**Hotel delivery robot: product brief**

**Who needs it**
- Hotels that send meals and parcels to rooms at all hours with few night staff.
- A self-driving robot with two cargo levels behind powered doors. It rides the lift, calls the guest and opens the right compartment.

**Volume**
- 3,000 a year.

**Size and mass**
- At most 510 mm wide, 610 mm deep and 1,200 mm high.
- Turns round on the spot in a 700 mm passage.
- At most 60 kg empty.

**Cargo**
- 20 kg in all, 10 kg on each level.
- Four orders a trip, each locked away from the others, each up to 150 × 340 × 230 mm.
- Compartments are aired and disinfected between trips, and no harmful light reaches people.
- A spilt drink must not reach the electronics.

**Driving**
- 1 m/s on carpet and hard floors, indoors.
- Ramps up to 1:12 with full load.
- Sills up to 15 mm.
- Stops within 0.5 m from full speed on the level.
- Avoids people and furniture, and notices any touch at its front.

**Safety**
- Stays upright when pushed sideways, 1 m above the floor, with 20% of its weight.
- Doors open in 3 s or less. A closing door presses with at most 20 N at its free edge, and no hard edges close on fingers at the hinge.
- An emergency stop in reach of a standing adult, for the standard 22.3 mm hole (IEC 60947-5-1).

**Power and service**
- 9 hours of work on a charge, and 5 hours at most to recharge.
- Charges at a dock without help, or by cable.
- With a flat battery, staff can still push it away and take the orders out.
- The battery can be changed without taking the body apart.

---

## What a laden robot asks of the floor

The specified mass is 48 kg. Adding up the pieces gives nearer 51 kg, so I size for 71 kg laden, or 695 N.

- **Ramp:** 695 × (0.083 slope + 0.02 rolling) = 72 N.
- **Stop:** 1.5 m/s² stops it from 1 m/s in 1 / (2 × 1.5) = 0.33 m. It takes 71 × 1.5 = 107 N of grip.
- **Energy:** 55 W for 9 h is 495 Wh.

## Choices that fix the layout

| Question | Chosen | Rejected | Why it loses |
|---|---|---|---|
| Drive axle | Two wheels at mid-length, castors at the corners | Drive wheels 180 mm further back | A front corner then swings at √(150² + 444²) = 469 mm, a 940 mm circle |
| Tyre load | Rockers, each joining a drive wheel and a front castor | Sprung drive wheels | Springs set for 220 N empty still give 220 N laden; the stop would need a grip of 107/220 = 0.49 |
| Doors | Four leaves, one per order | One leaf per level | Two orders share a lock, and the leaf swings out about 400 mm from its hinge instead of 232 |
| Skin | Injection moulding | Thermoforming | Screw bosses, fan ducts and vents would need separate work |

With the axle at mid-length, the corners sweep a circle of about 620 mm.

## Rockers that keep the tyres loaded

Each rocker pivots 76 mm ahead of the axle. The trailing castor touches the floor 82 mm ahead of the pivot, so the tyre takes 82/158 = 52% of the rocker's load. The cargo's middle lies close to the body's own centre of mass, so the tyres carry about 42% of the weight, empty or laden. While braking they carry an estimated 325 N, which makes the grip asked 107/325 = 0.33.

A tyre on a 15 mm sill turns its rocker about 7° against the body, and a castor on it about 4° the other way. Rubber buffers end the travel at 10.5° and 6°.

The arm is milled, because it holds a bush bore, the axle's flats and threads on two sides.

## Torque against what is fitted

| Axis | Needs | Has |
|---|---|---|
| Drive wheel, 165 mm tyre | Ramp: 72 × 0.0825 / 2 = 3.0 N m; stop: 4.4 N m less rolling drag | 5 N m rated, 13 peak; 700°/s gives 1.0 m/s |
| Door leaf, about 0.5 kg | On a 1:12 slope: 0.5 × 9.81 × 0.083 × 0.13 = 0.05 N m, plus friction | 1.1 N m rated: 1 N m × 30/24, less losses |
| Lock bolt | Its own return spring | 1.5 N solenoid, 7 mm stroke |

The two 6002 bearings in each wheel share about 160 N while braking, far below their static rating of about 2,850 N each.

## Doors that can be forced without harm

All four worm gear motors lie between two steel plates just under the black strip, so neither level loses width to them; the lower one loses some height at its entry. The worm holds a leaf without a brake. A hand could therefore strip the gears, so the pinion sits on a tolerance ring that slips at 2 N m, which is 2.5 N m at the leaf.

The motor's current limit gives 1.45 N m at the leaf, or 1.45 / 0.232 = 6 N at its free edge. Behind the hinge, the last 16 mm of each leaf is a rubber lip. The hard edge ends 20 mm from the side panel's.

A sprung bolt locks each leaf, and a Hall switch reads a magnet in the leaf's catch. The ultraviolet lamps stay off until the leaves are seen shut. Brushes, ribs and kerbs shade the gaps.

## Pieces, materials and processes

| Pieces | Material | Process, and what it asks |
|---|---|---|
| Shells, panels, fascia, rim, bumpers | ABS, 3 mm; rear shell 4 mm | Moulded; shut-off edges lean, wells carry metal sleeves under the screws |
| Leaves, door strip, liners | ASA, which bears ultraviolet light better than ABS | Moulded; ribs thinner than the wall |
| Head cover | PC-ABS | Moulded, drawn square to the screen |
| Bottom plate, bridges, pivot clevises | Steel, 4 mm | Laser-cut, folded where needed |
| Deck, cargo floor | Aluminium, 4 mm | Laser-cut |
| Frame bars | 20 × 20 aluminium extrusion | Sawn, drilled in a jig |
| Swing arms | Aluminium 6061-T6 | Milled from flat bar |
| Door gears | Sintered steel | Pressed; the hub's cross hole is drilled afterwards |
| Door shafts | Stainless 303 | Turned at the ends only |
| Bumper rods | Stainless 304 | Cold-headed with a square neck |
| Gaskets, fan collars | Foam | Die-cut |

At 3,000 a year, moulds pay for the skin. The chassis stays sheet metal, since its many holes need no tool.

## Bought parts

Hub motors, castors, battery, wheel driver, computers, converters, scanner, cameras, sonars, screen, door motors, solenoids, fans and lamps are bought. The battery holds 48 V × 12 Ah = 576 Wh. The rubber lip has a section of my own, so it needs an extrusion die.

## Seeing first, touching last

A laser scanner looks out of a slot under the cargo floor. Stereo cameras, sonars and a depth camera cover the front. The bumper trips after 1.5 mm, at about 10 N, and meets rubber at 5 mm. That can't absorb a 0.33 m stop, so the other sensors must stop the robot from speed.

## Cables that survive opening

The head's supply climbs behind the cargo space on the right and its data on the left. Each door has one loom and one plug. The rear panel and head have service loops, and the battery lead has slack, so each is unplugged in the hand. The wheel cables leave through the hollow axles and flex beside the battery.

## Order of assembly and service

1. Bottom plate with bridges, castors, rockers and wheels.
2. Deck with boards and scanner, then cargo floor and frame.
3. Fascia from the front, then door drives, strip and top plate.
4. Side panels, dividers and leaves; liners from behind.
5. Rear shell and head.
6. Battery from below on its tray, then rear panel, rim and bumpers.

Four screws free the rear panel, which hides fuses, plugs and the bolts' release knobs. A lid in the lower bay's floor opens to the control board.

## Check against the brief

| Target | Verdict |
|---|---|
| 510 × 610 × 1,200 mm | Met: 459 × 549 × 1,081 |
| Turn in 700 mm | Met: about 620; with the wider stance, to be worked out again |
| 60 kg | Met: 48 specified, about 51 by summing; to be weighed |
| 20 kg, 10 a level | Designed for; to be tested |
| Four orders of 150 × 340 × 230 | Met: 183 wide at the back and over 370 deep; the entry is 240 high at its lowest, under the upper leaves' hinge brackets. Each order has its own bolted leaf, and a divider beside it |
| Airing, disinfection, stray light, spills | To be tested |
| 1 m/s, ramp 1:12 | Met by calculation on hard floors; carpet to be tested |
| Sills of 15 mm | Forward: the travel suffices, but the robot needs a run-up, to be tested. In reverse: missed; even 10 mm asks an estimated grip of 0.76. The navigation must turn the robot round, so that it crosses every sill forwards |
| Stop in 0.5 m | Met by calculation with the cargo spread over the bays: 0.33, which leaves 0.17 s at 1 m/s to react; that delay, and all the cargo at the front, to be tested |
| Avoidance | To be tested |
| Any touch at the front | Missed above and below the bumper, which feels only what it meets 44 to 86 mm above the floor. Rim, fascia, leaves, strip and head need a pressure-sensitive front that stops the wheels; how it spares the screen and sensors has to be worked out |
| Side push of 20% | **Missed:** the tipping arm is about 155 mm, so 15% |
| Doors in 3 s | 96° at 48°/s is 2 s, plus slowing; to be tested |
| 20 N at the free edge | Met by calculation: 6 N; the knock at first touch to be tested |
| No hard edge closing at the hinge | Met while shutting. Missed while opening: the leaf's face comes within 5 to 10 mm of the panel's edge, and only the drive's turning back at 0.4 N m guards it. The panel's edge must become a rubber lip too, and the rib behind it must move back to let it bend; its depth has to be tested |
| Emergency stop | Met: 22.3 hole, 1,003 mm high |
| 9 h | Not shown even with a new battery: 90% of 576 Wh / 55 W = 9.4 h, but the 55 W is an estimate and has to be measured; once the battery has lost about 5% of its capacity, missed. The pack must grow to 18 Ah: with an estimated 5 W to hold the wheel brakes off, 60 × 9 / (0.9 × 864) = 69%, so it may lose 31%, and packs are usually replaced at 20%. It takes a 5 A charge, 18 / 5 = 3.6 h plus the taper; its bay is full, so its fit has to be worked out |
| 5 h charge | With the units off, 12 Ah / 3 A = 4 h, plus the final taper; to be tested. Left on at up to 55 W, they take 55 / 48 = 1.15 A of it, and 12 / 1.85 = 6.5 h: missed. Computers, screen and scanner must sleep while it charges |
| Dock or cable | Both provided; docking to be tested |
| Flat battery | Pushing: met, a switch behind the service cover frees the wheels. Orders: missed; the release knobs lie behind the rear panel's four screws, and a leaf has no handle, though it yields to 2.5 / 0.232 = 11 N. Each leaf must get a finger grip at its free edge |
| Battery change | Met: from below, four screws, with the robot raised |

Widening everything to 510 mm would raise the side push only to about 18%, and would take room from the turn. Besides that widening, wheels and castors must move further out, to a tipping arm of 0.2 × 1,000 = 200 mm, and the base needs squarer corners, since the castors already swivel close to the rim. Whether they then swivel clear, and the robot still turns in 700 mm, has to be worked out.

Other trade-offs:

- There is no parking brake. Without power the shorted motors let the robot creep on a ramp, so it must not be left there. Each hub motor must get a spring-applied brake that holds at least 785 × 0.083 × 0.0825 / 2 = 2.7 N m, enough for the brief's 60 kg and 20 kg of cargo, with a hand release behind the service cover for pushing. Its fit between hub and arm has to be worked out.
- The rockers have no dampers, so in a harder stop, or with all the cargo at the front of the bays, the body may nod until the rim meets the floor. The buffers must end this travel at 5° instead of 6°, so that the rim's front, 23 mm up and 185 mm ahead of the pivots, stays 23 − 185 × sin 5° = 7 mm off the floor; to be tested in both cases.
- The sprung charging contacts hang about 14 mm above the floor and must ride over a 15 mm sill without bending for good, which has to be tested.

The model that follows doesn't have these changes yet. It can't be released without the wider stance, wheel brakes, earlier rocker stops, touch-sensing front, soft panel edges, leaf grips, larger battery, sill rule and sleep while charging.

design.py (build123d, millimetres) builds the pieces and their assembly, and ends with product, the parts list, where each made piece names the folder of its shop programs. Its other words: bodies: what moves as one, the first standing still; joins: how the copies of a body hold; joints: a tree, each at 0 in the pose drawn; stops: copies that meet at the end of a range; couples: gears, screws, belts and cables; followers: pushed along until they touch; rolls: how it runs on the floor; springs: their two ends; cables: drawn only; order: each copy with the way it comes from, and how far; show: about six seconds of the product at work; along: threaded on before the wire is fixed; carries: the load of its use; yearly: how many are made in a year; spec: the ratings, loads, sizes and flows of such a product; drives: what moves each axis; tools: tool points with their payload. Part 1 of 5:

FILE: design.py
"""Hotel delivery robot: two hub motors, four castors, two cargo levels behind four powered leaves. +y is forward."""

import math
from bisect import bisect
from functools import cache
from itertools import accumulate

from build123d import *


SIDES = (1, -1)  # right, left
FRONT, REAR = 1, -1
FAR = 600  # beyond the robot's sides, front and back, but not its top
CUT = Mode.SUBTRACT
FOOT = (Align.CENTER, Align.CENTER, Align.MIN)
CLEAR = {2: 2.4, 3: 3.4, 4: 4.5, 5: 5.5, 6: 6.6}  # clearance holes, ISO 273 medium
CLINCH = {3: 4.2, 4: 5.4}  # holes for self-clinching nuts and standoffs
INSERT_D, INSERT_L = 4, 5  # heat-set, M3
LIMITER_D, LIMITER_GRIP = {3: 4.5, 4: 7}, 0.06  # knurled sleeves that take a screw's clamping force past the moulding
GLUE_LINE = 0.03
SUNK_HEAD = 2.24  # a countersink for ISO 10642, in diameters
K_FACTOR = {1: 0.38, 2.5: 0.43}  # by a bend's inside radius, in thicknesses

# ---- Skin
WALL, SHELL_WALL = 3, 4  # the melt has furthest to run in the rear shell
COVE, ROOT_COVE = WALL / 2, 0.8  # inside radii where two walls meet, and at the roots of ribs and lips
DRAFT = 1.2
FLOOR_DRAFT = 0.7
SHUT_OFF, LEAST_SHUT_OFF = 5, 3  # the lean of edges at which a mould's halves slide shut on each other
FULL = 4.5  # how nearly square the plan is; 2 would be an ellipse
SEAM_Y = -40  # the widest line, where rear shell and side panels meet
SEAM = 0.5
# z, half width, rear, front
BODY = [(50, 221, -253, 254), (100, 226, -259, 261), (180, 229, -264, 265), (260, 229.5, -265, 265), (520, 229.5, -265, 264), (640, 229.5, -265, 259),
        (760, 229, -263, 248), (840, 225, -260, 236), (900, 214, -255, 224), (950, 205, -248, 212), (1000, 201, -240, 198), (1050, 199, -232, 184)]
BODY_STEP = 50
# The set-back shoulder: z, half width, rear
NECK = [(822, 240, -285), (835, 232, -272), (847, 224, -259.5), (858, 216, -247), (868, 210, -236), (878, 205, -228), (890, 201.5, -222), (907, 198.5, -216),
        (930, 195, -208), (955, 191.5, -199.5), (980, 188, -191), (1005, 184.5, -182.5), (1030, 181, -174), (1055, 177.5, -165.5)]
NECK_RUN = 220  # its sides run on so far ahead of the seam
NECK_LEAN, SHOULDER_BLEND = 18.8, 10
FACET = Plane((225, 5, 843), z_dir=(0.55, -0.6, 0.56))  # the bevel in which the shoulder ends, on the right side
SKIRT_Z, SKIRT_END_Z, SKIRT_Y, SKIRT_END_Y = 58, 88, 150, 185  # the white skin's lower edge steps up over the bumpers
LAMP_X, LAMP_Y, LAMP_H = 148, 190, 10
SLOT_NOSE, SLOT_END = (28, 148), (229, -30)  # the back wall of the scanner slot
SCOOP_X, SCOOP_FLARE, SCOOP_Y, SCOOP_SLOPE = (46, 148), 32, 166, 19  # the hollows before the stereo cameras
SCOOP_BLEND, LIP_BLEND = 12, 7  # where the scoops meet the slot's floor, and where both meet the skin
DOOR_EDGE_Y, DOOR_KNEE_Z, DOOR_TOP_Y, DOOR_GAP, DOOR_SIDE_GAP = 127.5, 800, 152, 3, 4
SOFT_EDGE, SOFT_FOOT, SOFT_T = 16, 7, 1.2  # behind its hinge a leaf is a rubber lip, so no hard edge closes on the side panel's
LOWER_DOOR_Z, STRIP_Z, UPPER_DOOR_Z = (240, 558), (560, 580), (582, 923)
POD_W, POD_H, POD_Y, POD_DEEP, POD_Z, POD_WALL, POD_SCREW_X = 170, 50, 196, 46, 926, 2, 62
VENT_X, VENT_Z, VENT_HOLE, VENT_PITCH = 130, (503, 765), 3.6, 6.5
GRILLE_X, GRILLE_Z, GRILLE_HOLE, GRILLE_PITCH = 100, 960, 2.2, 8
SHELL_SCREW_X, REAR_SCREW_Z, WELL_D = 180, (327, 560), {3: 8.6, 4: 10}
REAR_PANEL_X, REAR_PANEL_Z, REAR_GROOVE = 198, 580, (1, 1.2)  # the seams round the rear panel; the upright ones run on to the shoulder
SHELL_FLANGE_X, SHELL_FLANGE_Z, SHELL_SCREW_Z = 170, (340, 547), (355, 532)  # behind the rear panel
DUCT_W, DUCT_WALL, DUCT_Y, FAN_LEAD_Y = 45, 1.3, -184.5, -189  # from each fan to its vent
TONGUE_X, TONGUE_L, TONGUE_Z = (223, 225), 6, (250, 720)  # on each side panel, behind the rear shell's edge
BAFFLE_Y, BAFFLE = 114, [(206, 239), (206, 760), (200, 820), (180, 888)]  # the edge (x, z) of the rib that shades the leaves' side gap
HATCH_W, HATCH_H, HATCH_R, HATCH_Z, HATCH_DEEP, HATCH_Y, HATCH_WALL = 88, 94, 30, 355, 22, -265, 2.5
HATCH_MAGNET_Z, MAIN_SWITCH_AT, CHARGER_AT, PUSH_SWITCH_AT = 34, (19, 12), (-19, 12), (0, -16)  # from the well's middle
STOP_AT, BEZEL_D, BEZEL_DEEP = (0, -183.3, 1003), 52, 22
SONAR_X, SONAR_Y, SONAR_Z, SONAR_PITCH, SONAR_D = 109, 260, 148, 25, 16
STEREO_X, STEREO_Y, STEREO_Z, STEREO_WINDOW, STEREO_TILT = 66, 236, 187, (30, 8), 20  # the cameras look ahead and 20 degrees up
STEREO_CASE, STEREO_SCREW_X, STEREO_HOOD = (30, 20, 27), 10, (40, 30, 7)
STEREO_CASE_Y = STEREO_Y - WALL - 1 - STEREO_CASE[1] / 2
# The black base: z, half width, rear, front
RIM = [(23, 217, -259, 261), (57, 223, -264, 266)]
RIM_LOW_Z = 42
BUMPER = [(44, 226, -269, 274), (86, 229, -272, 277)]
BUMPER_FLANGE, BUMPER_TRAVEL = (12, 16), 5  # the lower flange leaves the castors room
BUMPER_GAP = {FRONT: 2 * BUMPER_TRAVEL, REAR: 1}  # struck at a corner, the tail moves twice as far as the rod
BUMPER_END_HOLE = (216, -186, 55, 6)  # x, y, z, diameter: at each end of the rear bumper

# ---- Head, in its own frame: y runs down the slope, z stands square to the screen
HEAD_TILT = 22
HEAD_AT = Location((0, SEAM_Y, 1002), (-HEAD_TILT, 0, 0))
# z, half width, rear, front, fullness, straight run of the rear half
HEAD = [(0, 201, -146, 280, 4.5, 60), (15, 199.5, -140, 275, 4.45, 54), (29, 197, -128, 265, 4.3, 42), (41, 193, -109, 249, 4.1, 28),
        (50, 188.5, -87, 231, 3.9, 14), (56, 183, -63, 213, 3.7, 2)]
HEAD_MID, HEAD_TOP, HEAD_WALL = 66, 56, 3
BAND_H, BAND_WALL = 22, 2.5
BAND = [(-BAND_H, 198, -136, 4), (0, 200.5, -146, 0.3)]  # z, half width at its open end, rear, lean of the sides
BAND_OPEN_Y = 150
CARRIER_IN, CARRIER_T, CARRIER_TOP, BAND_LED_Z = 10, 2.4, -4, (-16, -7)  # the wall behind the diffuser that carries the LEDs
BAND_LUG_H, BAND_LUGS = 3, [(196, 30, 0), (-196, 30, 0), (0, -140.3, 90)]  # x, y, turn: they locate the band in the head cover
GLASS_T, GLASS_MARGIN, GLASS_ARRIS = 2, 5, 0.5  # its lower edge is ground off, clear of the seat's radius
SCREEN_Y, SCREEN_ACTIVE, SCREEN_CASE = 75, (250, 156), (268, 174, 14)  # 11.6 inch
CROWN_AT, CROWN_D = (0, -113, 1081), 42

# ---- Chassis
PLATE_Z, PLATE_T = 26, 4
PLATE_TOP = PLATE_Z + PLATE_T
DECK_Z, DECK_T = 160, 4
DECK_TOP = DECK_Z + DECK_T
FLOOR_Z, FLOOR_T = 234, 4
FLOOR_TOP = FLOOR_Z + FLOOR_T
TRACK, TYRE_D, TYRE_W, AXLE_D, AXLE_FLATS = 372, 165, 45, 15, 13
AXLE_Z = TYRE_D / 2
ARM_X, ARM_W, ARM_BOSS = 136, 28, 11
ARM_TAIL_Y, ARM_HEEL_Y, ARM_STEP_Y, ARM_KNEE_Y, ARM_NOSE_Y = -62, (-41, -32), 12, 36, 112
CLAMP_GAP, CLAMP_Y, CAP_T = 0.2, 18, 8
ARM_Z = AXLE_Z - AXLE_FLATS / 2 + CLAMP_GAP
# Each arm is a rocker between a drive wheel and a front castor, so the tyres keep their share of the weight, whatever the payload and the floor
PIVOT_Y, PIVOT_Z, PIVOT_D = 76, 50, 10  # the body stands on these pivots and the rear castors, which stay down as it brakes
BUSH_FLANGE, PIVOT_PLAY = 1, 0.8  # the bent clevis comes out up to 0.5 wide or narrow, so the arm and the pin's clip each have this much end play
CHEEK_IN, CHEEK_T, CLEVIS_L, CLEVIS_SCREW_Y = (ARM_W + PIVOT_PLAY) / 2 + BUSH_FLANGE, 4, 70, 27
OUTRIGGER_T, OUTRIGGER_W, OUTRIGGER_PAD, OUTRIGGER_SCREW_Y = 10, 36, 58, (52, 100)
DROOP_BUFFER_Y, BUMP_BUFFER_Y, BUFFER_D, BUFFER_H = -42, -36, 20, 30
DROOP, BUMP = 6, 10.5  # the castors on a sill of 20, and the tyre on it
CASTOR_X, CASTOR_Y, CASTOR_D, CASTOR_W, CASTOR_H, CASTOR_TRAIL, CASTOR_HOLES = 128, 178, 75, 24, 96, 20, 42
CASTOR_ROOM, CASTOR_ROCK = 61, 4  # the radius that a castor swivels in; a front one comes so far back with its rocker
BRIDGE_Y, BRIDGE_HALF, BRIDGE_W, BRIDGE_T, BRIDGE_FOOT, BRIDGE_SCREW = 170, 51.5, 160, 4, 23, (55, 15)
BRIDGE_TOP, LEG_Y = CASTOR_H + BRIDGE_T, BRIDGE_Y + BRIDGE_HALF
ROD_X, ROD_Z, ROD_D, ROD_END_Y, ROD_HEAD = 68, 64, 8, 262, 13
ROD_NECK_L, ROD_NECK_D, ROD_NECK_ROOM = 6.5, 10.8, (13, 4)  # a square neck in the bridge's slot keeps the rod from turning
ROD_GROOVE, ROD_CLIP_Y = (7, 0.9), ROD_END_Y - 3  # for DIN 6799 size 7, which keeps the spring on
ROD_BORE, ROD_LAND, ROD_SWAY = 8.3, 6, 10  # a short bore, a relief and a level slot behind it: the bumper can swing 2 degrees without jamming
GUIDE, GUIDE_L, GUIDE_SCREW_X = 20, 164, 22
GUIDE_TOP = ROD_Z + GUIDE / 2
FORK_AT, FORK, FORK_SLOT, FORK_FOOT, FORK_SCREW_X = (44, 237), (14, 6.4, 10), 5, (28, 6.4, 2.5), 10.5  # two light barriers on the guide
VANE, VANE_Z, BUMPER_TRIP = (2, 5), GUIDE_TOP + 6.5, 1.5  # a vane on the bumper cuts each beam after 1.5, and runs on through the slot
CUSHION_X, CUSHION_H, CUSHION_STUD = 44, 25, 18  # rubber buffers end the bumper's free travel
RETURN_D, RETURN_WIRE, RETURN_FREE, RETURN_COILS = 11, 0.8, 25, 6  # the pair gives 8 N at rest and 10 N where it trips
RETURN_FITTED = ROD_CLIP_Y - LEG_Y - GUIDE
BATTERY, TRAY_T, TRAY_SCREW, STRAP_T, STRAP_W, STRAP_SCREW = (150, 180, 100), 2, (88, 46), 1.5, 60, (88, 18)
PAD_T, PAD_GAP = 3, 2  # the foam is squeezed by a third
BATTERY_Z = PLATE_Z + PAD_GAP
BATTERY_PLUG = (0, -82)
BOX, BOX_SCREW, PORT_PITCH = (124, 84), (68, 25), 18  # wheel driver and navigation computer; their sockets face the sides
POST_D = 16
CONTACT_Y, CONTACT_X, CONTACT_W, CONTACT_T, CONTACT_BLOCK, CONTACT_SCREW_X = -170, 22, 26, 0.5, (116, 60, 6), 51
SCANNER_Y, SCANNER_Z, SCANNER_D, SCANNER_HOLES, SCANNER_FOOT_X, SCANNER_T = 190, 180, 58, (36, 20), 41, 1.5
FASCIA_POST, WASHER_T = 40, 0.8

# ---- Frame and cargo space
BAR = 20
FRAME_X, FRAME_Y, FRAME_TOP = 206, (80, -140), 820
FRAME_IN = FRAME_X - BAR / 2
MOUTH_Y = FRAME_Y[0] + BAR / 2
SIDE_RAIL_Z, CROSS_RAIL_Z = (300, FRAME_TOP - BAR / 2), STRIP_Z[1] - WALL - BAR / 2
PANEL_SCREW_Y, TOP_SCREW_Y, RAIL_CABLE_X = (-22, 46), (-55, -4, 28), (15, 45)
CONDUIT, CONDUIT_X = (50, 8), sum(RAIL_CABLE_X) / 2  # a flat duct that passes an 11-way XH plug beside the other door's wires
CONDUIT_Z = CROSS_RAIL_Z - BAR / 2 - CONDUIT[1] / 2
LINER_W, LINER_FRONT_Y, LINER_BACK_Y, LINER_DRAFT, LINER_R = 386, 82, -180, 1, 24
RUNNER_X, RUNNER_H, RUNNER_W, RUNNER_END_Y = (101, 150), (4.5, 0), (4.6, 3.2), (-100, -152)
LINER_Z, LINER_H, LINER_SCREW = (FLOOR_TOP + RUNNER_H[0], STRIP_Z[1] - WALL), (305, 310), (150, (70, 120))
LAMP_BAR_Z, LAMP_BAR_SCREW_X, LAMP_LEAD_X, LAMP_LEAD_D, FAN_HOLES, FAN_SEAT = 256, 80, 62, 11, 32, 5
FAN_COLLAR, FAN_COLLAR_T = (58, 42), 6  # the duct squeezes the foam by a quarter
LID, LID_T, LID_SCREW, GASKET_T, GASKET_GAP = (164, 124), 5, (73, 53), 1.5, 1  # over the control board; it is part of the lower bay's floor
KERB_X, KERB_W, KERB_H = 172, 8, 6  # spilt drink stays between liner and leaves
SILL_Y, SILL_SEAL, SILL_RIB_X, SILL_RIB_END = LINER_FRONT_Y + 2.2, 3, 100, 236  # the sill's rear edge lies on the cross rail
DIVIDER_L, DIVIDER_H, DIVIDER_LEAN, DIVIDER_T, DIVIDER_LIFT, DIVIDER_MAGNET_Y, DIVIDER_MAGNET_Z = 425, (262, 297), (0, 5.5), 4, 3.2, 7, 155
FIN_Z, FIN_END_Y = (267, 269.5), 76
# One slotted extrusion gives the tracks that hold a divider's front at top and bottom, and its stile, which either shut leaf keeps in
SLOTTED, SLOTTED_T, SLOTTED_GAP = (26, 18), 1.5, DIVIDER_T + 0.4
STILE_L, STILE_Z, TRACK_L, TRACK_Y, TRACK_SCREW_X = 256, (3, 36), 40, 160, 8.5
BACK_Y, BACK_Z, BACK_T, BACK_SCREW_Z = -200, (290, 720), 2, (340, 500, 680)
ROOF_Z, ROOF_T = 891, 2
BRACKET_T, BRACKET_X, BRACKET_FOOT, BRACKET_SCREW = 2, 162, (15, 148), (174, (98, 128))  # its screws are reached through the upper doors
BRACKET_Z = HEAD_TOP - GLASS_T - SCREEN_CASE[2]
HEAD_SCREW, SCREEN_SCREW, TABLET_SCREW, TABLET_FLANGE, TABLET_POST = (145, 62), (110, 62), (62, 32), 4.5, 6
SPEAKER_Y, SPEAKER_HOLES = -173, 42
STAY_X, STAY_Y, STAY_T, STAY_BOSS, STAY_SCREW = 65, (-66, 34), 2, (50, -160, 997), (50, (-56, 24))  # the stay that backs the shell beside the stop button

# ---- Door drives
HINGE_X, HINGE_Y, DOOR_SWING = 202, 145, 96
SHAFT_D, JOURNAL_D, BUSH_SEAT, END_PLAY = 8, 6, 8, 1
HUB_D, HUB_L, HUB_BORE, CROSS_PIN = 14, 8, SHAFT_D + 0.03, 3  # gears and arms are pinned to the shafts, without play
MODULE, GEAR_TEETH, PINION_TEETH, GEAR_W, BACKLASH = 0.8, 30, 24, 7, 0.15
IDLER_AT = MODULE * GEAR_TEETH
PINION_AT = IDLER_AT + MODULE * (GEAR_TEETH + PINION_TEETH) / 2
LUG_AT, LUG_D, LUG_ANGLE = 11.5, 5, DOOR_SWING * GEAR_TEETH / PINION_TEETH / 2
DRIVE_Z, DRIVE_T, TRAIN_ANGLE = (532, 564), 3, (135, 195)  # the outer faces of the lower and upper drive plate
BEAM_Z, BEAM_H = DRIVE_Z[0] + DRIVE_T, DRIVE_Z[1] - DRIVE_Z[0] - 2 * DRIVE_T
BEAM_BLOCK, BEAM_SPACER, SILL_SCREW, GUARD_POST = (190, MOUTH_Y + BAR / 2), (69, 208.5), (125, 200), 15
BEAM_PIN_D, BEAM_PIN_L, BEAM_PIN_Z = 4, 30, 4.5  # sets the beam's height on the uprights
MOTOR_HOLES = [(x, y) for x in (8, -25) for y in (9, -9)]
SWITCH_T, SWITCH_HOLES, SWITCH_HINGE, SWITCH_PRESSED, SWITCH_STOP, SHIM_T = 6.4, 9.5, (-8.6, 7.6, 0), 11.3, 12.3, 1
MOTOR_FLAT, SLEEVE_D, PINION_BORE = 2.5, 10, 12  # a sleeve on the motor's flat makes a round seat, on which the pinion slips at 2 N m, so a hand can't strip the gears
DOOR_ARM_Z, DOOR_ARM_H, DOOR_ARM_W, DOOR_ARM_FACE, DOOR_SCREWS = ((290, 455), (615, 735)), 10, 8, 24, (50, 70)
HINGE_BRACKET_T = 3
LOCK_AT, LOCK_D, LOCK_L, LOCK_NOSE = ((77, 222), (24, 222)), 19, 25, 10  # a sprung bolt for each leaf, drawn by a solenoid
BOLT_D, BOLT_TIP, BOLT_STROKE = 5, 23.5, 7  # from the drive plate's outer face, like CATCH_Z
CATCH_Z, CATCH_T, CATCH_W, CATCH_NOSE, CATCH_HOLE, CATCH_REACH, CATCH_SCREW = 19, 2, 26, 11, 10, 34, (7, 11)
SHUT_STOP = CATCH_NOSE + 0.75  # from the bolt to the stop that the motor runs the catch against
SENSOR_AT, SENSOR_D, SENSOR_TIP, SENSOR_TAIL = 15, 5, 14.5, 9  # a Hall switch beside each bolt, set between two nuts, reads a magnet in the catch
CATCH_MAGNET = (8, 4)  # 80 mT at the Hall element, and 50 with the leaf 1.5 further off, where 25 switch it
STOP_SLEEVE = (8, 4.3, 10)  # under the gear guard: a lower leaf's catch meets it with its whole edge
PILE_H, PILE_W = DOOR_GAP + 0.5, 3.5  # the brush between two leaves


def both(*spots):
    """Each spot on the right side and on the left."""
    return [(s * x, *rest) for x, *rest in spots for s in SIDES]


def corners(x, y):
    return both((x, y), (x, -y))


DECK_POSTS = corners(188, 120) + corners(100, 66)
FLOOR_POSTS = both((30, 116), (118, 30), (175, -92))
CASTOR_STRUTS = both((CASTOR_X + CASTOR_HOLES / 2, -CASTOR_Y - CASTOR_HOLES / 2))  # from a screw of each rear castor up to the deck
FASCIA_POSTS = both((160, 164), (120, 98.5))  # the rear pair has a washer, for the floor's draft
ACCESS_D = 12  # plugged holes in the cargo floor, through which a straight driver reaches them from the lower bay
RIM_TABS = corners(190, 95) + corners(20, 238)
CHAIN_AT = (0, -132)
POWER_BOARD_AT, POWER_BOARD = (0, -165), (130, 80)
CONTROL_BOARD_AT, CONTROL_BOARD = (0, 10), (120, 80)
LID_NOTCH = (LID[0] / 2 + 2, CONTROL_BOARD_AT[1] - LID[1] / 2 - 2)  # the rear corner of the notch that the lower liner leaves round the lid
DOOR_BOARD_Z, DOOR_BOARD = 485, (140, 90)  # behind the rear panel
RELEASE_X, RELEASE_Z, RELEASE_NOTCH_X = (20, 42), 570, 67  # above it, a knob for each lock draws the bolt by a Bowden cable
BOARD_T, BOARD_R, BOARD_EDGE, BOARD_POST = 1.6, 2, 5, 8
CONVERTER_AT, CONVERTER_SCREW = (118, -160), 37
CONTACTOR_AT, CONTACTOR_SCREW = (95, -20), 25  # the brake relay stands opposite
WAY, DECK_WAYS, FLOOR_WAYS, LEG_WAY_Z, LEG_WAY_D = (124, 36, 10), [(0, 85), (0, -90)], both((75, -227)), 60, 25  # openings for the harness
RISER_X, RISER_Y, SADDLE_HOLE = 88, -232, 4.8
SADDLES = both((RISER_X, 425), (RISER_X, 710))
TRACK_SCREWS = both((TRACK_SCREW_X, TRACK_Y))
RELEASE_KNOBS = both(*((x, RELEASE_Z) for x in RELEASE_X))


# ---------------------------------------------------------------- Shared construction

def tan(degrees):
    return math.tan(math.radians(degrees))


def polar(radius, degrees):
    return radius * math.cos(math.radians(degrees)), radius * math.sin(math.radians(degrees))


def on(point, axis=(0, 0, 1), x=None):
    """A place whose z points along axis."""
    return Location(Plane(point, x_dir=x or ((0, 1, 0) if abs(axis[0]) > 0.9 else (1, 0, 0)), z_dir=axis))


def mirrored(half):
    """A whole outline from the corners of its right half."""
    return [*half, *((-x, y) for x, y in reversed(half))]


def outline(points, radius=0):
    turn = sum(a[0] * b[1] - a[1] * b[0] for a, b in zip(points, [*points[1:], points[0]]))
    with BuildSketch() as sketch:
        Polygon(*(points if turn > 0 else points[::-1]), align=None)
        if radius:
            fillet(sketch.vertices(), radius)
    return sketch.sketch


def prism(plane, points, start, end, radius=0):
    return Solid.extrude(plane.offset(start) * outline(points, radius).face(), plane.z_dir * (end - start))


def across(points):
    """A side view (y, z) drawn right through the robot."""
    return prism(Plane.YZ, points, -FAR, FAR)


def block(x, y, z):
    (x0, x1), (y0, y1), (z0, z1) = sorted(x), sorted(y), sorted(z)
    return Solid.make_box(x1 - x0, y1 - y0, z1 - z0, Plane((x0, y0, z0)))


def peg(point, axis, d, length, draft=0.0):
    """A boss or core pin, d across at point, that widens along axis by its draft."""
    plane = Plane(point, z_dir=axis)
    return Solid.make_cone(d / 2, d / 2 + length * tan(draft), length, plane) if draft else Solid.make_cylinder(d / 2, length, plane)


def pad(place, w, h, r, length, draft):
    """A rounded rectangle that widens along the place's z by its draft."""
    wires = []
    for z in (0, length):
        grow = z * tan(draft)
        with BuildSketch(Plane(place).offset(z)) as section:
            RectangleRounded(w + 2 * grow, h + 2 * grow, r + grow) if r else Rectangle(w + 2 * grow, h + 2 * grow)
        wires.append(section.sketch.wire())
    return Solid.make_loft(wires, ruled=True)


def turned(profile):
    """A round piece about z from its half section (r, z)."""
    with BuildPart() as piece:
        with BuildSketch(Plane.XZ):
            add(outline(profile))
        revolve(axis=Axis.Z)
    return piece.part


def hollowed(outside, *rooms):
    """A moulding: what the cavity forms, less what the core forms."""
    with BuildPart() as moulding:
        add(outside)
        for room in rooms:
            add(room, mode=CUT)
    return moulding.part


def other_hand(piece, plane=Plane.YZ):
    with BuildPart() as left:
        add(piece)
        mirror(about=plane, mode=Mode.REPLACE)
    return left.part


def honeycomb(rings, pitch):
    """Hole centres that fill a hexagon."""
    span = range(-rings, rings + 1)
    return [(pitch * (i + j / 2), pitch * j * math.sqrt(3) / 2) for i in span for j in span if abs(i + j) <= rings]


def allowance(t, angle=90, radius=1):
    return math.radians(abs(angle)) * t * (radius + K_FACTOR[radius])


def hat(half, height, t):
    """In the flat of a top-hat section, from its middle: where its two bends start, and where the foot would meet the leg's outer face."""
    first = half - 2 * t
    second = first + allowance(t) + height - 4 * t
    return first, second, second + allowance(t) - t


def folded(flat, t, bends=(), radius=1):
    """Sheet from its flat. A bend: the middle of the line where it starts, the heading of its flange, its width, its angle (up is positive); outer bends first."""
    with BuildPart() as sheet:
        extrude(flat, amount=t, dir=(0, 0, 1))
        for start, heading, width, angle in bends:
            frame, length = Location((*start, 0), (0, 0, heading)), allowance(t, angle, radius)
            add(frame * block((0, length), (-width / 2 - 0.01, width / 2 + 0.01), (-1, t + 1)), mode=CUT)
            root = (frame * Pos(length + 0.2, 0, t / 2)).position
            flange, rest = sorted(sheet.solids(), key=lambda s: not s.is_inside(root))
            out, along = Plane(frame).x_dir, Plane(frame).y_dir
            axis = Axis((frame * Pos(0, 0, (radius + 1) * t if angle > 0 else -radius * t)).position, along * (-1 if angle > 0 else 1))
            section = Face.make_rect(width, t, Plane((*start, t / 2), x_dir=along, z_dir=out))
            add(rest, mode=Mode.REPLACE)
            add([Solid.revolve(section, abs(angle), axis), flange.translate(-out * length).rotate(axis, abs(angle))])
    return sheet.part


# ---------------------------------------------------------------- The skin's surfaces

def arch(z, half, start, end, full=FULL, run=0, lean=DRAFT, steps=18):
    """Half a plan at height z: from (half, start) round (0, end) to (-half, start). Its sides run straight for run, and lean in."""
    way, deep, fine = math.copysign(1, end - start), abs(end - start) - run, []
    for k in range(401):
        t = k * math.pi / 400
        rise = run + deep * (math.sin(t) ** (2 / full) if 0 < k < 400 else 0)
        fine.append(Vector((half - tan(lean) * rise) * math.copysign(abs(math.cos(t)) ** (2 / full), math.cos(t)), start + way * rise, z))
    if run:
        fine = [Vector(half, start, z), *fine, Vector(-half, start, z)]
    far = [0, *accumulate((b - a).length for a, b in zip(fine, fine[1:]))]
    spots = [(bisect(far, s := far[-1] * k / steps) - 1, s) for k in range(1, steps)]
    points = [fine[0], *(fine[i] + (fine[i + 1] - fine[i]) * ((s - far[i]) / (far[i + 1] - far[i])) for i, s in spots), fine[-1]]
    ends = [Vector(-tan(lean), s * way, 0).normalized() * (far[-1] / steps) for s in SIDES]
    return Edge.make_spline(points, ends, parameters=list(range(steps + 1)), scale=False)


def shut(edge):
    return Wire([edge, Edge.make_line(edge @ 1, edge @ 0)])


def row_at(rows, z):
    """The row at any height, on a curve through the rows that never overshoots them."""
    rates = [[(v - u) / (b[0] - a[0]) for u, v in zip(a, b)] for a, b in zip(rows, rows[1:])]
    slopes = [rates[0], *([2 * p * q / (p + q) if p * q > 0 else 0 for p, q in zip(a, b)] for a, b in zip(rates, rates[1:])), rates[-1]]
    k = min(max(bisect([r[0] for r in rows], z) - 1, 0), len(rows) - 2)
    h = rows[k + 1][0] - rows[k][0]
    t = (z - rows[k][0]) / h
    return [(1 + 2 * t) * (1 - t) ** 2 * a + t * (1 - t) ** 2 * h * p + t * t * (3 - 2 * t) * b + t * t * (t - 1) * h * q
            for a, b, p, q in zip(rows[k], rows[k + 1], slopes[k], slopes[k + 1])]


def within(rows, wall):
    """Rows for the inside of a wall that is measured square to the slope."""
    near = [(rows[max(k - 1, 0)], rows[min(k + 1, len(rows) - 1)]) for k in range(len(rows))]
    return [(r[0], *(v - math.copysign(wall, v) * math.hypot(1, (q - p) / (b[0] - a[0])) for v, p, q in zip(r[1:], a[1:], b[1:]))) for r, (a, b) in zip(rows, near)]


def half_loft(rows, end, wall=0):
    """The front or rear half of a body; with wall, the room in it, which runs a little past the seam."""
    start = SEAM_Y + end * (SEAM / 2 - bool(wall))
    return Solid.make_loft([shut(arch(z, half, start, front if end == FRONT else rear)) for z, half, rear, front in within(rows, wall)], ruled=len(rows) == 2)


@cache
def body(end, wall=0, low=BODY[0][0], high=BODY[-1][0]):
    return half_loft([row_at(BODY, z) for z in range(low, high + 1, BODY_STEP)], end, wall)


@cache
def shoulder_recess(wall=0):
    """All that lies outside the set-back shoulder."""
    neck = Solid.make_loft([shut(arch(z, half + NECK_RUN * tan(DRAFT), SEAM_Y + NECK_RUN, rear, run=NECK_RUN, steps=28)) for z, half, rear in within(NECK, wall)])
    return block((-FAR, FAR), (-FAR, SEAM_Y + NECK_RUN - 10), (NECK[0][0] + 3, NECK[-1][0] - 2)).cut(neck)


def shoulder_edges(shell, top=UPPER_DOOR_Z[1]):
    """Where the set-back shoulder meets the skin."""
    skin = shell.faces().filter_by(GeomType.BSPLINE).sort_by(SortBy.AREA)[-1]
    return [e for e in skin.edges() if NECK[0][0] < e.center().Z < top and e.center().Y < MOUTH_Y]


def skin_y(x, z, end, wall=0):
    """Where the skin stands at that x and z."""
    _, half, rear, front = row_at(BODY, z)
    deep = abs((front if end == FRONT else rear) - SEAM_Y) - wall
    return SEAM_Y + end * deep * (1 - (abs(x) / (half - wall - tan(DRAFT) * deep)) ** FULL) ** (1 / FULL)


def over_brow(z):
    """All that lies above that level of the head's frame."""
    return HEAD_AT * block((-FAR, FAR), (-FAR, FAR), (z, FAR))


def behind_facet(offset):
    return Location(FACET) * block((-FAR, FAR), (-FAR, FAR), (offset, FAR))


def skirt_cuts(end):
    """The step over a bumper, and the notches for its two corner lamps."""
    step = across([(-end * FAR, 0), (-end * FAR, SKIRT_Z), (end * SKIRT_Y, SKIRT_Z), (end * SKIRT_END_Y, SKIRT_END_Z), (end * FAR, SKIRT_END_Z), (end * FAR, 0)])
    return [step, *(block((s * LAMP_X, s * FAR), (end * LAMP_Y, end * FAR), (SKIRT_END_Z - 1, SKIRT_END_Z + LAMP_H)) for s in SIDES)]


def cell(point, flats, length):
    """One hole of a honeycomb, from point rearward."""
    ring = Wire.make_polygon([Vector(point) + (u, 0, v) for u, v in (polar(flats / math.sqrt(3), 30 + 60 * k) for k in range(6))])
    return Solid.extrude(Face(ring), (0, -length, 0))


def screw_well(point, axis, m=4):
    """A well for a screw, whose floor bears at point: what the cavity takes out, and the boss round it."""
    point, axis = Vector(point), Vector(axis)
    return [peg(point + axis * WALL, axis, WELL_D[m], 70, 0.8), peg(point - axis, axis, LIMITER_D[m] - LIMITER_GRIP, WALL + 2)], peg(point, axis, WELL_D[m] + 4.4, 70, 0.8)


# ---------------------------------------------------------------- Shells

def vent_cells(z):
    chevron = lambda u, v: abs(u + abs(v) / math.sqrt(3)) < 1  # one row is left whole, as an arrow that points outward
    spots = [(s * (VENT_X + u), z + v) for s in SIDES for u, v in honeycomb(3, VENT_PITCH) if not chevron(u, v)]
    return [cell((x, skin_y(x, z, REAR) + 6, z), VENT_HOLE, 8) for x, z in spots]


def fan_ducts(z):
    """From the fans' foam collars back to the vents, each with a notch for the fan's lead."""
    ducts = []
    for s in SIDES:
        mouth, outer = on((s * VENT_X, DUCT_Y, z), (0, -1, 0)), DUCT_W + 2 * DUCT_WALL
        notch = pad(mouth * Pos(-s * DUCT_W / 2, 0, 0), 8, 3.2, 0, DUCT_Y - FAN_LEAD_Y + 1.5, -1)
        ducts.append(pad(mouth, outer, outer, 4 + DUCT_WALL, 85, 0.55).cut(pad(mouth, DUCT_W, DUCT_W, 4, 85, -0.55), notch))
    return ducts


def rear_ribs(*heights):
    return [pad(on((0, -252, z), (0, -1, 0)), 400, 1.5, 0, 14, 0.6) for z in heights]


def rear_opening(gap):
    """What the rear panel covers, with a gap all round; the upright edges lean, to draw from the cavity."""
    x, lean = REAR_PANEL_X + gap, math.copysign(60 * tan(0.6), gap)
    y = skin_y(x, SKIRT_END_Z + LAMP_H, REAR)
    return prism(Plane.XY, mirrored([(x + lean, y - 60), (x - 3 * lean, y + 180)]), 0, REAR_PANEL_Z + gap)


@cache
def rear_shell_sides():
    back = (0, -1, 0)
    grilles = [(s * GRILLE_X + u, GRILLE_Z + v) for s in SIDES for u, v in honeycomb(4, GRILLE_PITCH)]
    edge = REAR_PANEL_X + SEAM / 2

    def flanges(wall):  # a return wall and a foot on the back plate, each side of the opening
        y, x, (low, high) = BACK_Y - WALL + wall, edge + 0.8 * wall, SHELL_FLANGE_Z
        return [prism(Plane.XY, [(0, y), (s * x, y), (s * (x + 1), y - 60), (0, y - 60)], 0, FAR)
                & pad(on((s * (SHELL_FLANGE_X + 20), BACK_Y + 1, (low + high) / 2), back), 40, high - low, 0, 70, SHUT_OFF) for s in SIDES]

    with BuildPart() as outside:
        add(body(REAR))
        add(shoulder_recess(), mode=CUT)
        fillet(shoulder_edges(outside), SHOULDER_BLEND)
        add([block((s * (REAR_PANEL_X - REAR_GROOVE[0] / 2), s * (REAR_PANEL_X + REAR_GROOVE[0] / 2)), (-FAR, BACK_Y + 20), (REAR_PANEL_Z - 1, NECK[3][0]))
             .cut(Pos(0, REAR_GROOVE[1], 0) * body(REAR)) for s in SIDES], mode=CUT)  # the upper back is moulded in one with the sides
        add(skirt_cuts(REAR), mode=CUT)
        add(rear_opening(SEAM / 2).cut(*flanges(WALL)), mode=CUT)
        add([peg(Vector(STOP_AT) + (0, 16, 0), back, BEZEL_D - 6, 40), *flanges(0),
             *(peg((x, BACK_Y + 1, z), back, LIMITER_D[4] - LIMITER_GRIP, WALL + 2) for z in SHELL_SCREW_Z for x, in both((SHELL_SCREW_X,)))], mode=CUT)
        add([*vent_cells(VENT_Z[1]), *(cell((x, row_at(NECK, z)[2] + 5 + 8 * (x / 132) ** 4, z), GRILLE_HOLE, 10) for x, z in grilles)], mode=CUT)
    with BuildPart() as inside:
        add(body(REAR, SHELL_WALL, 0))
        add(shoulder_recess(WALL), mode=CUT)
        fillet(shoulder_edges(inside), SHOULDER_BLEND - SHELL_WALL)
        speakers = [(s * GRILLE_X + u, SPEAKER_Y, GRILLE_Z + v) for s in SIDES for u, v in corners(SPEAKER_HOLES / 2, SPEAKER_HOLES / 2)]
        add([*(screw_boss(inside.part, p, back, 2.9) for p in speakers), *(screw_boss(inside.part, p, back, 3.5, deep=22) for p in both(STAY_BOSS)),
             *fan_ducts(VENT_Z[1]), *rear_ribs(REAR_PANEL_Z + 8, 720), *flanges(WALL)], mode=CUT)
    return outside.part, inside.part, over_brow(-BAND_H - SEAM)


def service_well(wall=0, floor=0):
    """The well behind the service cover; with wall and floor, the boss that holds it."""
    grow = wall - HATCH_DEEP * tan(2)
    with BuildPart() as well:
        add(pad(on((0, HATCH_Y + HATCH_DEEP + floor, HATCH_Z), BEHIND), HATCH_W + 2 * grow, HATCH_H + 2 * grow, HATCH_R + grow, HATCH_DEEP + 10, 2))
        fillet(well.faces().sort_by(Axis.Y)[-1].edges(), COVE + wall)
    return well.part


@cache
def rear_panel_sides():
    back = (0, -1, 0)
    wells = [screw_well((x, BACK_Y, z), back) for z in REAR_SCREW_Z for x, in both((SHELL_SCREW_X,))]
    floor_y = HATCH_Y + HATCH_DEEP
    magnets = [(0, floor_y, HATCH_Z + s * HATCH_MAGNET_Z) for s in SIDES]
    with BuildPart() as outside:
        add(body(REAR, high=600))
        add(rear_opening(-SEAM / 2), mode=Mode.INTERSECT)
        add(skirt_cuts(REAR), mode=CUT)
        add([service_well(),
             pad(on((0, HATCH_Y + 1.5, HATCH_Z + HATCH_H / 2), back), 18, 8, 3.5, 5, 10),  # nail notch
             peg((MAIN_SWITCH_AT[0], floor_y + 5, HATCH_Z + MAIN_SWITCH_AT[1]), back, 20.2, 6),  # round rocker switch, 20 mm hole
             *(peg((x, floor_y + 5, HATCH_Z + z), back, 16.2, 6) for x, z in (CHARGER_AT, PUSH_SWITCH_AT)),  # GX16 socket and brake release
             *(peg(Vector(p) + (0, 3, 0), back, 6.1, 4) for p in magnets),
             *(cut for cuts, _ in wells for cut in cuts)], mode=CUT)
        add(vent_cells(VENT_Z[0]), mode=CUT)
    with BuildPart() as inside:
        add(body(REAR, WALL, high=650))
        add(service_well(HATCH_WALL, WALL), mode=CUT)
        fillet(inside.edges(Select.NEW), COVE)
        add([*(boss for _, boss in wells), *fan_ducts(VENT_Z[0])], mode=CUT)
        fillet(inside.edges(Select.NEW), ROOT_COVE)
        add([*(peg(Vector(p) + (0, 5, 0), back, 10, 3, 5) for p in magnets), *rear_ribs(130, 270, 440, REAR_PANEL_Z - 8)], mode=CUT)
    return outside.part, inside.part


def screw_boss(room, point, axis, screw, pilot=0.8, deep=18, draft=0.7):
    """A boss for a thread-forming screw or an insert, from point along axis to the wall, cored so deep, or to the wall's level."""
    length = min(d for p, _ in room.find_intersection_points(Axis(point, axis)) if (d := (p - Vector(point)).dot(Vector(axis))) > 0)
    return peg(point, axis, 2.1 * screw, length + 8, draft).cut(peg(point, axis, round(pilot * screw, 1), min(length, deep), -0.5))


def make_rear_shell():
    return hollowed(*rear_shell_sides())


def make_rear_panel():
    return hollowed(*rear_panel_sides())


def ahead_of_door_edge(gap):
    """All that lies ahead of the leaves' rear edge, which sweeps forward at the top."""
    y, top = DOOR_EDGE_Y - gap, (DOOR_TOP_Y - gap, UPPER_DOOR_Z[1] + DOOR_GAP)
    with BuildPart() as zone:
        with BuildSketch(Plane.YZ):
            with BuildLine():
                Polyline(top, (FAR, top[1]), (FAR, 0), (y, 0), (y, DOOR_KNEE_Z))
                TangentArc((y, DOOR_KNEE_Z), top, tangent=(0, 1))
            make_face()
        extrude(amount=FAR, both=True)
    return zone.part


@cache
def side_panel_sides():
    (low, high), tip_y = TONGUE_Z, SEAM_Y - TONGUE_L
    with BuildPart() as baffle:
        add(pad(on((BAFFLE[-1][0] - 1, BAFFLE_Y, FAR), (1, 0, 0)), 1.2, 2 * FAR, 0, 50, 0.55))
        add(prism(Plane.XZ, [*BAFFLE, (FAR, BAFFLE[-1][1] + 5), (FAR, BAFFLE[0][1] - 5)], -FAR, FAR), mode=Mode.INTERSECT)
        add(pad(on((BAFFLE[-1][0], BAFFLE_Y, sum(STRIP_Z) / 2), (1, 0, 0)), 20, STRIP_Z[1] - STRIP_Z[0] + 2.5, 0, 60, -0.55), mode=CUT)
    with BuildPart() as outside:
        add(body(FRONT, 0, 200))
        add(block((170, FAR), (-FAR, FAR), (FLOOR_Z, 2 * FAR)), mode=Mode.INTERSECT)
        add([over_brow(-SEAM), ahead_of_door_edge(DOOR_SIDE_GAP)], mode=CUT)
        add(shoulder_recess().fuse(over_brow(-BAND_H - SEAM)) & behind_facet(0), mode=CUT)
        fillet(shoulder_edges(outside), SHOULDER_BLEND)
        add(block((170, TONGUE_X[1]), (tip_y, SEAM_Y + WALL), TONGUE_Z))
        fillet(outside.edges().sort_by_distance((TONGUE_X[1], SEAM_Y, sum(TONGUE_Z) / 2))[0], ROOT_COVE)
    with BuildPart() as inside:
        add(body(FRONT, WALL, 200))
        add(shoulder_recess(WALL) & behind_facet(-WALL), mode=CUT)
        fillet(shoulder_edges(inside, HEAD_AT.position.Z), SHOULDER_BLEND - WALL)
        add([screw_boss(inside.part, (FRAME_X + BAR / 2, y, z), (1, 0, 0), INSERT_D, 1) for y in PANEL_SCREW_Y for z in SIDE_RAIL_Z], mode=CUT)
        add([pad(on((FRAME_X + BAR / 2 + 2, y, 555), (1, 0, 0)), 1.5, 470, 0, 12, 0.6) for y in PANEL_SCREW_Y], mode=CUT)  # ribs
        add(pad(on((TONGUE_X[0], SEAM_Y, sum(TONGUE_Z) / 2), (-1, 0, 0)), 2 * TONGUE_L + 2, high - low + 4, 0, 60, SHUT_OFF))
        add([pad(on((TONGUE_X[0], SEAM_Y, sum(TONGUE_Z) / 2), (1, 0, 0)), 2 * WALL, high - low + 2, 0, 10, SHUT_OFF), baffle.part], mode=CUT)
        fillet(inside.edges().sort_by_distance((TONGUE_X[1] + 1, SEAM_Y + WALL, sum(TONGUE_Z) / 2))[0], COVE)
    return outside.part, inside.part


@cache
def make_right_panel():
    return hollowed(*side_panel_sides())


def make_left_panel():
    return other_hand(make_right_panel())


def slot_floor(y):
    """The height of the scanner slot's floor, which lies on its front standoffs."""
    return DECK_TOP + FASCIA_POST + WALL - tan(FLOOR_DRAFT) * (y - FASCIA_POSTS[0][1])


def slot_cuts(wall):
    """The scanner slot in front of its V-shaped back wall, and the two scoops."""
    (nose_x, nose_y), (end_x, end_y) = SLOT_NOSE, SLOT_END
    tail = (2 * end_x - nose_x, 2 * end_y - nose_y - 1.33 * wall)
    plan = prism(Plane.XY, mirrored([(nose_x - 0.4 * wall, nose_y - wall), tail, (tail[0], FAR)]), 0, FAR)
    slot = plan & across([(y, slot_floor(y) - wall) for y in (-300, 300)] + [(300, 300), (-300, 300)])
    ramp = Plane(on((0, SCOOP_Y, slot_floor(SCOOP_Y)), (0, *polar(-1, -SCOOP_SLOPE))))
    inner, outer, flare = SCOOP_X[0] - wall / 2, SCOOP_X[1] + wall / 2, 60 * tan(SCOOP_FLARE)
    section = [(inner, -wall), (outer, -wall), (outer + flare, 60 - wall), (inner - flare, 60 - wall)]
    wide, high, radius = STEREO_HOOD
    hood_z = STEREO_Z + STEREO_WINDOW[1] / 2 + WALL + 1 - high / 2
    hoods = [pad(on((x, STEREO_Y - wall, hood_z), (0, -1, 0)), wide - 2 * wall, high - 2 * wall, radius - wall, 60, 2) for x, in both((STEREO_X,))]
    return [slot, *(prism(ramp, [(s * x, y) for x, y in section], -150, 15, 8 + wall).cut(hood) for s, hood in zip(SIDES, hoods))]


def fascia_windows():
    """What a slide forms from above: the screw holes, and the scanner's notch, open behind so that the fascia slides off forward."""
    return [pad(Pos(0, SCANNER_Y - 24, slot_floor(SCANNER_Y) - 5), SCANNER_D + 2, SCANNER_D + 50, SCANNER_D / 2, 100, 1),
            *(peg((x, y, slot_floor(y) - 5), (0, 0, 1), LIMITER_D[4] - 2 * LIMITER_GRIP, 100, 0.5) for x, y in FASCIA_POSTS)]


def slotted_front(wall):
    """The front of the base, with the scoops blended into the slot's floor, and both into the skin."""
    with BuildPart() as front:
        add(body(FRONT, wall, high=300))
        add(slot_cuts(wall), mode=CUT)
        on_floor = [e for e in front.edges().filter_by(GeomType.LINE) if abs(e.center().Z + wall - slot_floor(e.center().Y)) < 0.1]
        fillet([e for e in on_floor if e.bounding_box().max.Y > STEREO_Y], SCOOP_BLEND - wall)
        skin = front.faces().filter_by(GeomType.BSPLINE).sort_by(SortBy.AREA)[-1]
        fillet([e for e in skin.edges() if SONAR_Z < e.center().Z < FLOOR_Z and e.center().Y > 0], LIP_BLEND - wall)
    return front.part


def slot_cove():
    """The radius between the slot's floor and its back wall; it ends short of the blended lip."""
    slot, reach = slot_cuts(0)[0].solid(), SLOT_END[0] - LIP_BLEND - 1
    with BuildPart() as cove:
        add(slot & block((-reach, reach), (-FAR, SCOOP_Y), (0, FAR)))
        add(slot.fillet(COVE, slot.faces().sort_by(Axis.Z)[0].edges().filter_by(lambda e: e.bounding_box().max.Y < SCOOP_Y)), mode=CUT)
    return cove.part


@cache
def fascia_sides():
    with BuildPart() as outside:
        add([slotted_front(0), slot_cove()])
        add([*skirt_cuts(FRONT), block((-FAR, FAR), (-FAR, FAR), (FLOOR_Z - SEAM, FAR))], mode=CUT)
        add([peg((s * SONAR_X + u, 250, SONAR_Z), (0, 1, 0), SONAR_D + 2, 20) for s in SIDES for u, in both((SONAR_PITCH / 2,))], mode=CUT)
        add([pad(on((x, STEREO_Y - WALL - 0.5, STEREO_Z), (0, 1, 0)), *STEREO_WINDOW, 3.8, WALL + 1, 0) for x, in both((STEREO_X,))], mode=CUT)
    return outside.part, slotted_front(WALL)


def make_fascia():
    return hollowed(*fascia_sides(), fascia_windows())


def hinge_at(side, z=0):
    """A leaf's frame: on its hinge, with x square to the body's corner."""
    return Location((side * HINGE_X, HINGE_Y, z), (0, 0, 90 - side * 45))


def catch_at(side, level):
    """A catch's frame: on its bolt, with z away from the drive beam and x toward the leaf."""
    (x, y), out = LOCK_AT[level], 2 * level - 1
    return on((side * x, y, DRIVE_Z[level] + out * CATCH_Z), (0, 0, out), (side, 1, 0))


def catch_seats(side, level):
    """Where its two screws enter the leaf's bosses."""
    return [catch_at(side, level) * on((CATCH_REACH, y, z), (-1, 0, 0)) for y, z in both(CATCH_SCREW)]


def pod_room(gap):
    return pad(on((0, POD_Y - 20, POD_Z), (0, 1, 0)), POD_W + 2 * gap, POD_H + 2 * gap, POD_H / 2 + gap - 0.5, 100, 0)


DOOR_SPAN = ((200, 600), (550, 1000))


def leaf_tail(low, high):
    """All on the right side that lies behind the front edge of the lip's foot."""
    return block((150, FAR), (MOUTH_Y + 10, FAR / 2), (low, high)).cut(ahead_of_door_edge(-SOFT_EDGE - SOFT_FOOT))

@cache
def door_sides(level):
    low, high = (LOWER_DOOR_Z, UPPER_DOOR_Z)[level]
    span, own = DOOR_SPAN[level], hinge_at(1).inverse()
    with BuildPart() as inside:
        add(own * body(FRONT, WALL, *span))
        add([screw_boss(inside.part, (DOOR_ARM_FACE, y, z), (1, 0, 0), 3.5) for y in DOOR_SCREWS for z in DOOR_ARM_Z[level]], mode=CUT)
        add([screw_boss(inside.part, (own * seat).position, (1, 0, 0), 3.5, deep=26) for seat in catch_seats(1, level)], mode=CUT)
        for z in ((265, 370, 490), (640, 700, 775))[level]:  # ribs
            _, half, _, front = row_at(BODY, z)
            roots, tips = ([shut(arch(z + s * t / 2, half + out, SEAM_Y, front + ahead, full)) for s in SIDES] for t, out, ahead, full in ((2.4, 14, 6, FULL), (1.1, 1, -11, 3.4)))
            free = Solid.make_loft([roots[0], *tips, roots[1]], ruled=True)
            add(own * block((-20, FAR), (MOUTH_Y, FAR), (z - 1.15, z + 1.15)).cut(free), mode=CUT)
        add(own * (body(FRONT, WALL - SOFT_T, *span) & leaf_tail(low - 2, high + 2)))  # the rebate for the lip's foot
    with BuildPart() as beyond:
        add(block((-FAR / 2, FAR / 2), (-FAR / 2, FAR / 2), (0, 2 * FAR)))
        add(ahead_of_door_edge(-SOFT_EDGE) & block((DOOR_GAP / 2, FAR), (-FAR, FAR), (low, high)), mode=CUT)
        if level:
            add(pod_room(DOOR_GAP))
    return own * body(FRONT, 0, *span), inside.part, own * beyond.part


@cache
def make_lower_right_door():
    return hollowed(*door_sides(0))


@cache
def make_upper_right_door():
    return hollowed(*door_sides(1))


def make_lower_left_door():
    return other_hand(make_lower_right_door(), Plane.XZ)


def make_upper_left_door():
    return other_hand(make_upper_right_door(), Plane.XZ)


@cache
def strip_sides():
    """The black strip between the levels; its top is the upper level's sill."""
    low, high = STRIP_Z
    _, half, rear, front = row_at(BODY, low)
    lean = lambda z: (z, half - (z - low) * tan(2), rear, front - (z - low) * tan(2.5))
    wells = [screw_well((x, y, DRIVE_Z[1]), (0, 0, 1), 3) for x, y in both(SILL_SCREW)]
    edge_y, edge_x, kerb_y = DOOR_EDGE_Y - DOOR_SIDE_GAP + SEAM, FRAME_X + BAR / 2, round(skin_y(KERB_X, high, FRONT, 2 * WALL))
    rib_y = SILL_SCREW[1]
    ribs = [pad(Pos(0, rib_y, DRIVE_Z[1]), 2 * KERB_X, 1.6, 0, high - DRIVE_Z[1], 0.6),  # they stand on the drive plate
            *(pad(Pos(x, (rib_y + SILL_RIB_END) / 2, DRIVE_Z[1]), 1.6, SILL_RIB_END - rib_y, 0, high - DRIVE_Z[1], 0.6) for x in (-SILL_RIB_X, 0, SILL_RIB_X))]
    with BuildPart() as outside:
        add(half_loft([lean(low), lean(high)], FRONT))
        add([cut for cuts, _ in wells for cut in cuts], mode=CUT)
        for s, (x, y) in zip(SIDES, both(LOCK_AT[1])):
            # A kerb and a collar keep spilt drink from the gears and the lock
            add([pad(Pos(s * KERB_X, (kerb_y + SILL_Y + 1) / 2, high - 1), 2, kerb_y - SILL_Y - 1, 0.8, KERB_H, -1.5), peg((x, y, high - 1), (0, 0, 1), BOLT_D + 6, 3, -2)])
            add([pad(Pos(s * HINGE_X, HINGE_Y - 30, high - 5), HUB_D + 2, HUB_D + 62, HUB_D / 2, 6, SHUT_OFF), peg((x, y, high - 5), (0, 0, 1), BOLT_D + 1.5, 9)], mode=CUT)
            shutting = on((x, y, high - 1), x=(s * (HINGE_Y - y), s * x - HINGE_X, 0))
            add(pad(shutting * Pos(SHUT_STOP + 7, 0, 0), 14, 3, 1.2, 7, -1.5))  # the upper leaf's stop
            add(pad(Pos(s * (SLOTTED_GAP / 2 + 1), TRACK_Y, high - 1), 2, TRACK_L, 0.8, 9, -1))  # the divider's groove
    with BuildPart() as inside:
        add(half_loft([lean(low - 1), lean(high - WALL)], FRONT, WALL))
        fillet(inside.faces().sort_by(Axis.Z)[-1].edges().sort_by(SortBy.LENGTH)[-1], COVE)
        add([*(boss for _, boss in wells), *ribs], mode=CUT)
        add([peg((x, y, high - 1), DOWN, SENSOR_D + 3, WALL, 5) for x, y in both(*plan([sensor_at(1, 1)]))])  # room for the Hall switches' tips
        add([pad(Pos(x, rib_y, DRIVE_Z[1] - 1), 8, 6, 0, 10, -3) for x, in both((RELEASE_NOTCH_X,))])  # the lower locks' release cables pass the rib
    rear_edge = [(FAR, edge_y), (edge_x, edge_y), (edge_x, MOUTH_Y + SEAM), (LINER_W / 2, MOUTH_Y + SEAM), (LINER_W / 2, SILL_Y)]
    behind = prism(Plane.XY, mirrored([(FAR, -FAR), *rear_edge]), low - 5, high + 5)
    return outside.part, inside.part, behind


def make_door_strip():
    return hollowed(*strip_sides())


def head_plan(z, half, rear, front, full, run):
    return Wire([arch(z, half, HEAD_MID, rear, full, run, 0), arch(z, half, HEAD_MID, front, full, 0, 0)])


def glass_plan(gap):
    _, half, rear, front, full, run = HEAD[-1]
    margin = GLASS_MARGIN - gap
    return Face(head_plan(HEAD_TOP - GLASS_T, half - margin, rear + margin, front - margin, full, run))


@cache
def head_sides():
    own, ledge = HEAD_AT.inverse(), HEAD_TOP - GLASS_T
    # The room follows the outside, lowered and drawn in so that the wall stays even
    drop = [1, 1, 1.8, 2.4, 2.8, 3]
    draw_in = [(3, 3, 3), (2.9, 2.9, 2.9), (2.7, 2.4, 2.5), (2.3, 1.6, 1.7), (1.8, 1, 1.2), (1.4, 0.5, 0.6)]
    room = [(z - dz, half - dx, rear + dr, front - df, *rest) for (z, half, rear, front, *rest), dz, (dx, dr, df) in zip(HEAD, drop, draw_in)]
    with BuildPart() as seat:
        extrude(glass_plan(0.3), amount=5, dir=UP)
        fillet(seat.faces().sort_by(Axis.Z)[0].edges(), ROOT_COVE)
    with BuildPart() as outside:
        add(Solid.make_loft([head_plan(*row) for row in HEAD]))
        add(seat.part, mode=CUT)
        add([pad(Pos(0, SCREEN_Y, ledge - HEAD_WALL - 1), SCREEN_CASE[0] + 2, SCREEN_CASE[1] + 2, 4, 6, 2),
             own * peg(Vector(CROWN_AT) - (0, 0, 6), (0, 0, 1), CROWN_D - 12 * tan(30) + 0.1, 9, 30)], mode=CUT)
    with BuildPart() as inside:
        add(Solid.make_loft([head_plan(*row) for row in room]))
        add(block((-FAR, FAR), (-FAR, FAR), (ledge - HEAD_WALL + 0.5, FAR)), mode=CUT)
        fillet(inside.faces().sort_by(Axis.Z)[-1].edges(), COVE)
        add([screw_boss(inside.part, (x, SCREEN_Y + y, BRACKET_Z), (0, 0, 1), 3.5) for x, y in corners(*HEAD_SCREW)], mode=CUT)
    return outside.part, inside.part, own * block((-FAR, FAR), (0, FAR), (0, UPPER_DOOR_Z[1] + DOOR_GAP)).fuse(pod_room(SEAM))


def make_head_cover():
    return hollowed(*head_sides())


def band_line(inset, z):
    _, half, rear, lean = row_at(BAND, z)
    return arch(z, half - inset, BAND_OPEN_Y + inset, rear + inset, run=BAND_OPEN_Y + inset - 6, lean=lean, steps=26)


def band_loft(inset, low, high):
    return Solid.make_loft([shut(band_line(inset, z)) for z in (low, high)], ruled=True)


def carrier_line(inset, z, draft=1):
    """Straight above the band's lower edge, drawn in by the draft."""
    return Pos(0, 0, z + BAND_H) * band_line(inset + (z + BAND_H) * tan(draft), -BAND_H)


def carrier_loft(inset, draft, high):
    return Solid.make_loft([shut(carrier_line(inset, z, draft)) for z in (-BAND_H - 1, high)], ruled=True)


def band_lugs(length):
    return [pad(Location((x, y, BAND_LUG_H), (180, 0, turn)), 3, 6, 0, length, 0.6) for x, y, turn in BAND_LUGS]


@cache
def light_band_sides():
    """A trough that is open to the head: the diffuser, a floor, and the wall that carries the LEDs."""
    right = HEAD_AT.inverse() * (block((160, FAR), (0, FAR), (0, 2 * FAR)).cut(behind_facet(SEAM)))
    with BuildPart() as outside:
        add(band_loft(0, -BAND_H, 0))
        add([right, right.mirror(Plane.YZ), carrier_loft(CARRIER_IN + CARRIER_T, 1, 1)], mode=CUT)
    with BuildPart() as inside:
        add(band_loft(BAND_WALL, BAND_WALL - BAND_H, 1))
        add(carrier_loft(CARRIER_IN, 1, CARRIER_TOP), mode=CUT)
        fillet(inside.edges().group_by(Axis.Z, tol_digits=2)[0].sort_by(SortBy.LENGTH)[-2:], BAND_WALL / 2)
        add(band_lugs(BAND_H), mode=CUT)
    return outside.part, inside.part


def make_light_band():
    with BuildPart() as band:
        add([hollowed(*light_band_sides()), *band_lugs(BAND_LUG_H)])
    return band.part


def pod_loft(wall):
    """The pod along its own z: a pill with a rounded nose."""
    with BuildPart() as pill:
        add(pad(Pos(0, 0, -bool(wall)), POD_W - 2 * wall, POD_H - 2 * wall, POD_H / 2 - wall - 0.5, POD_DEEP - wall + bool(wall), -1.5))
        fillet(pill.edges().group_by(Axis.Z)[-1], 19 - wall)
    return pill.part


@cache
def pod_sides():
    with BuildPart() as inside:
        add(pod_loft(POD_WALL))
        add([screw_boss(inside.part, (s * POD_SCREW_X, 0, 0), (0, 0, 1), 2.9, draft=0.5) for s in SIDES], mode=CUT)
    return pod_loft(0), inside.part


def make_sensor_pod():
    return hollowed(*pod_sides())


def make_crown_window():
    return turned([(0, 0), (CROWN_D / 2, 0), (CROWN_D / 2 - 2.5 * tan(30), -2.5), (0, -2.5)])
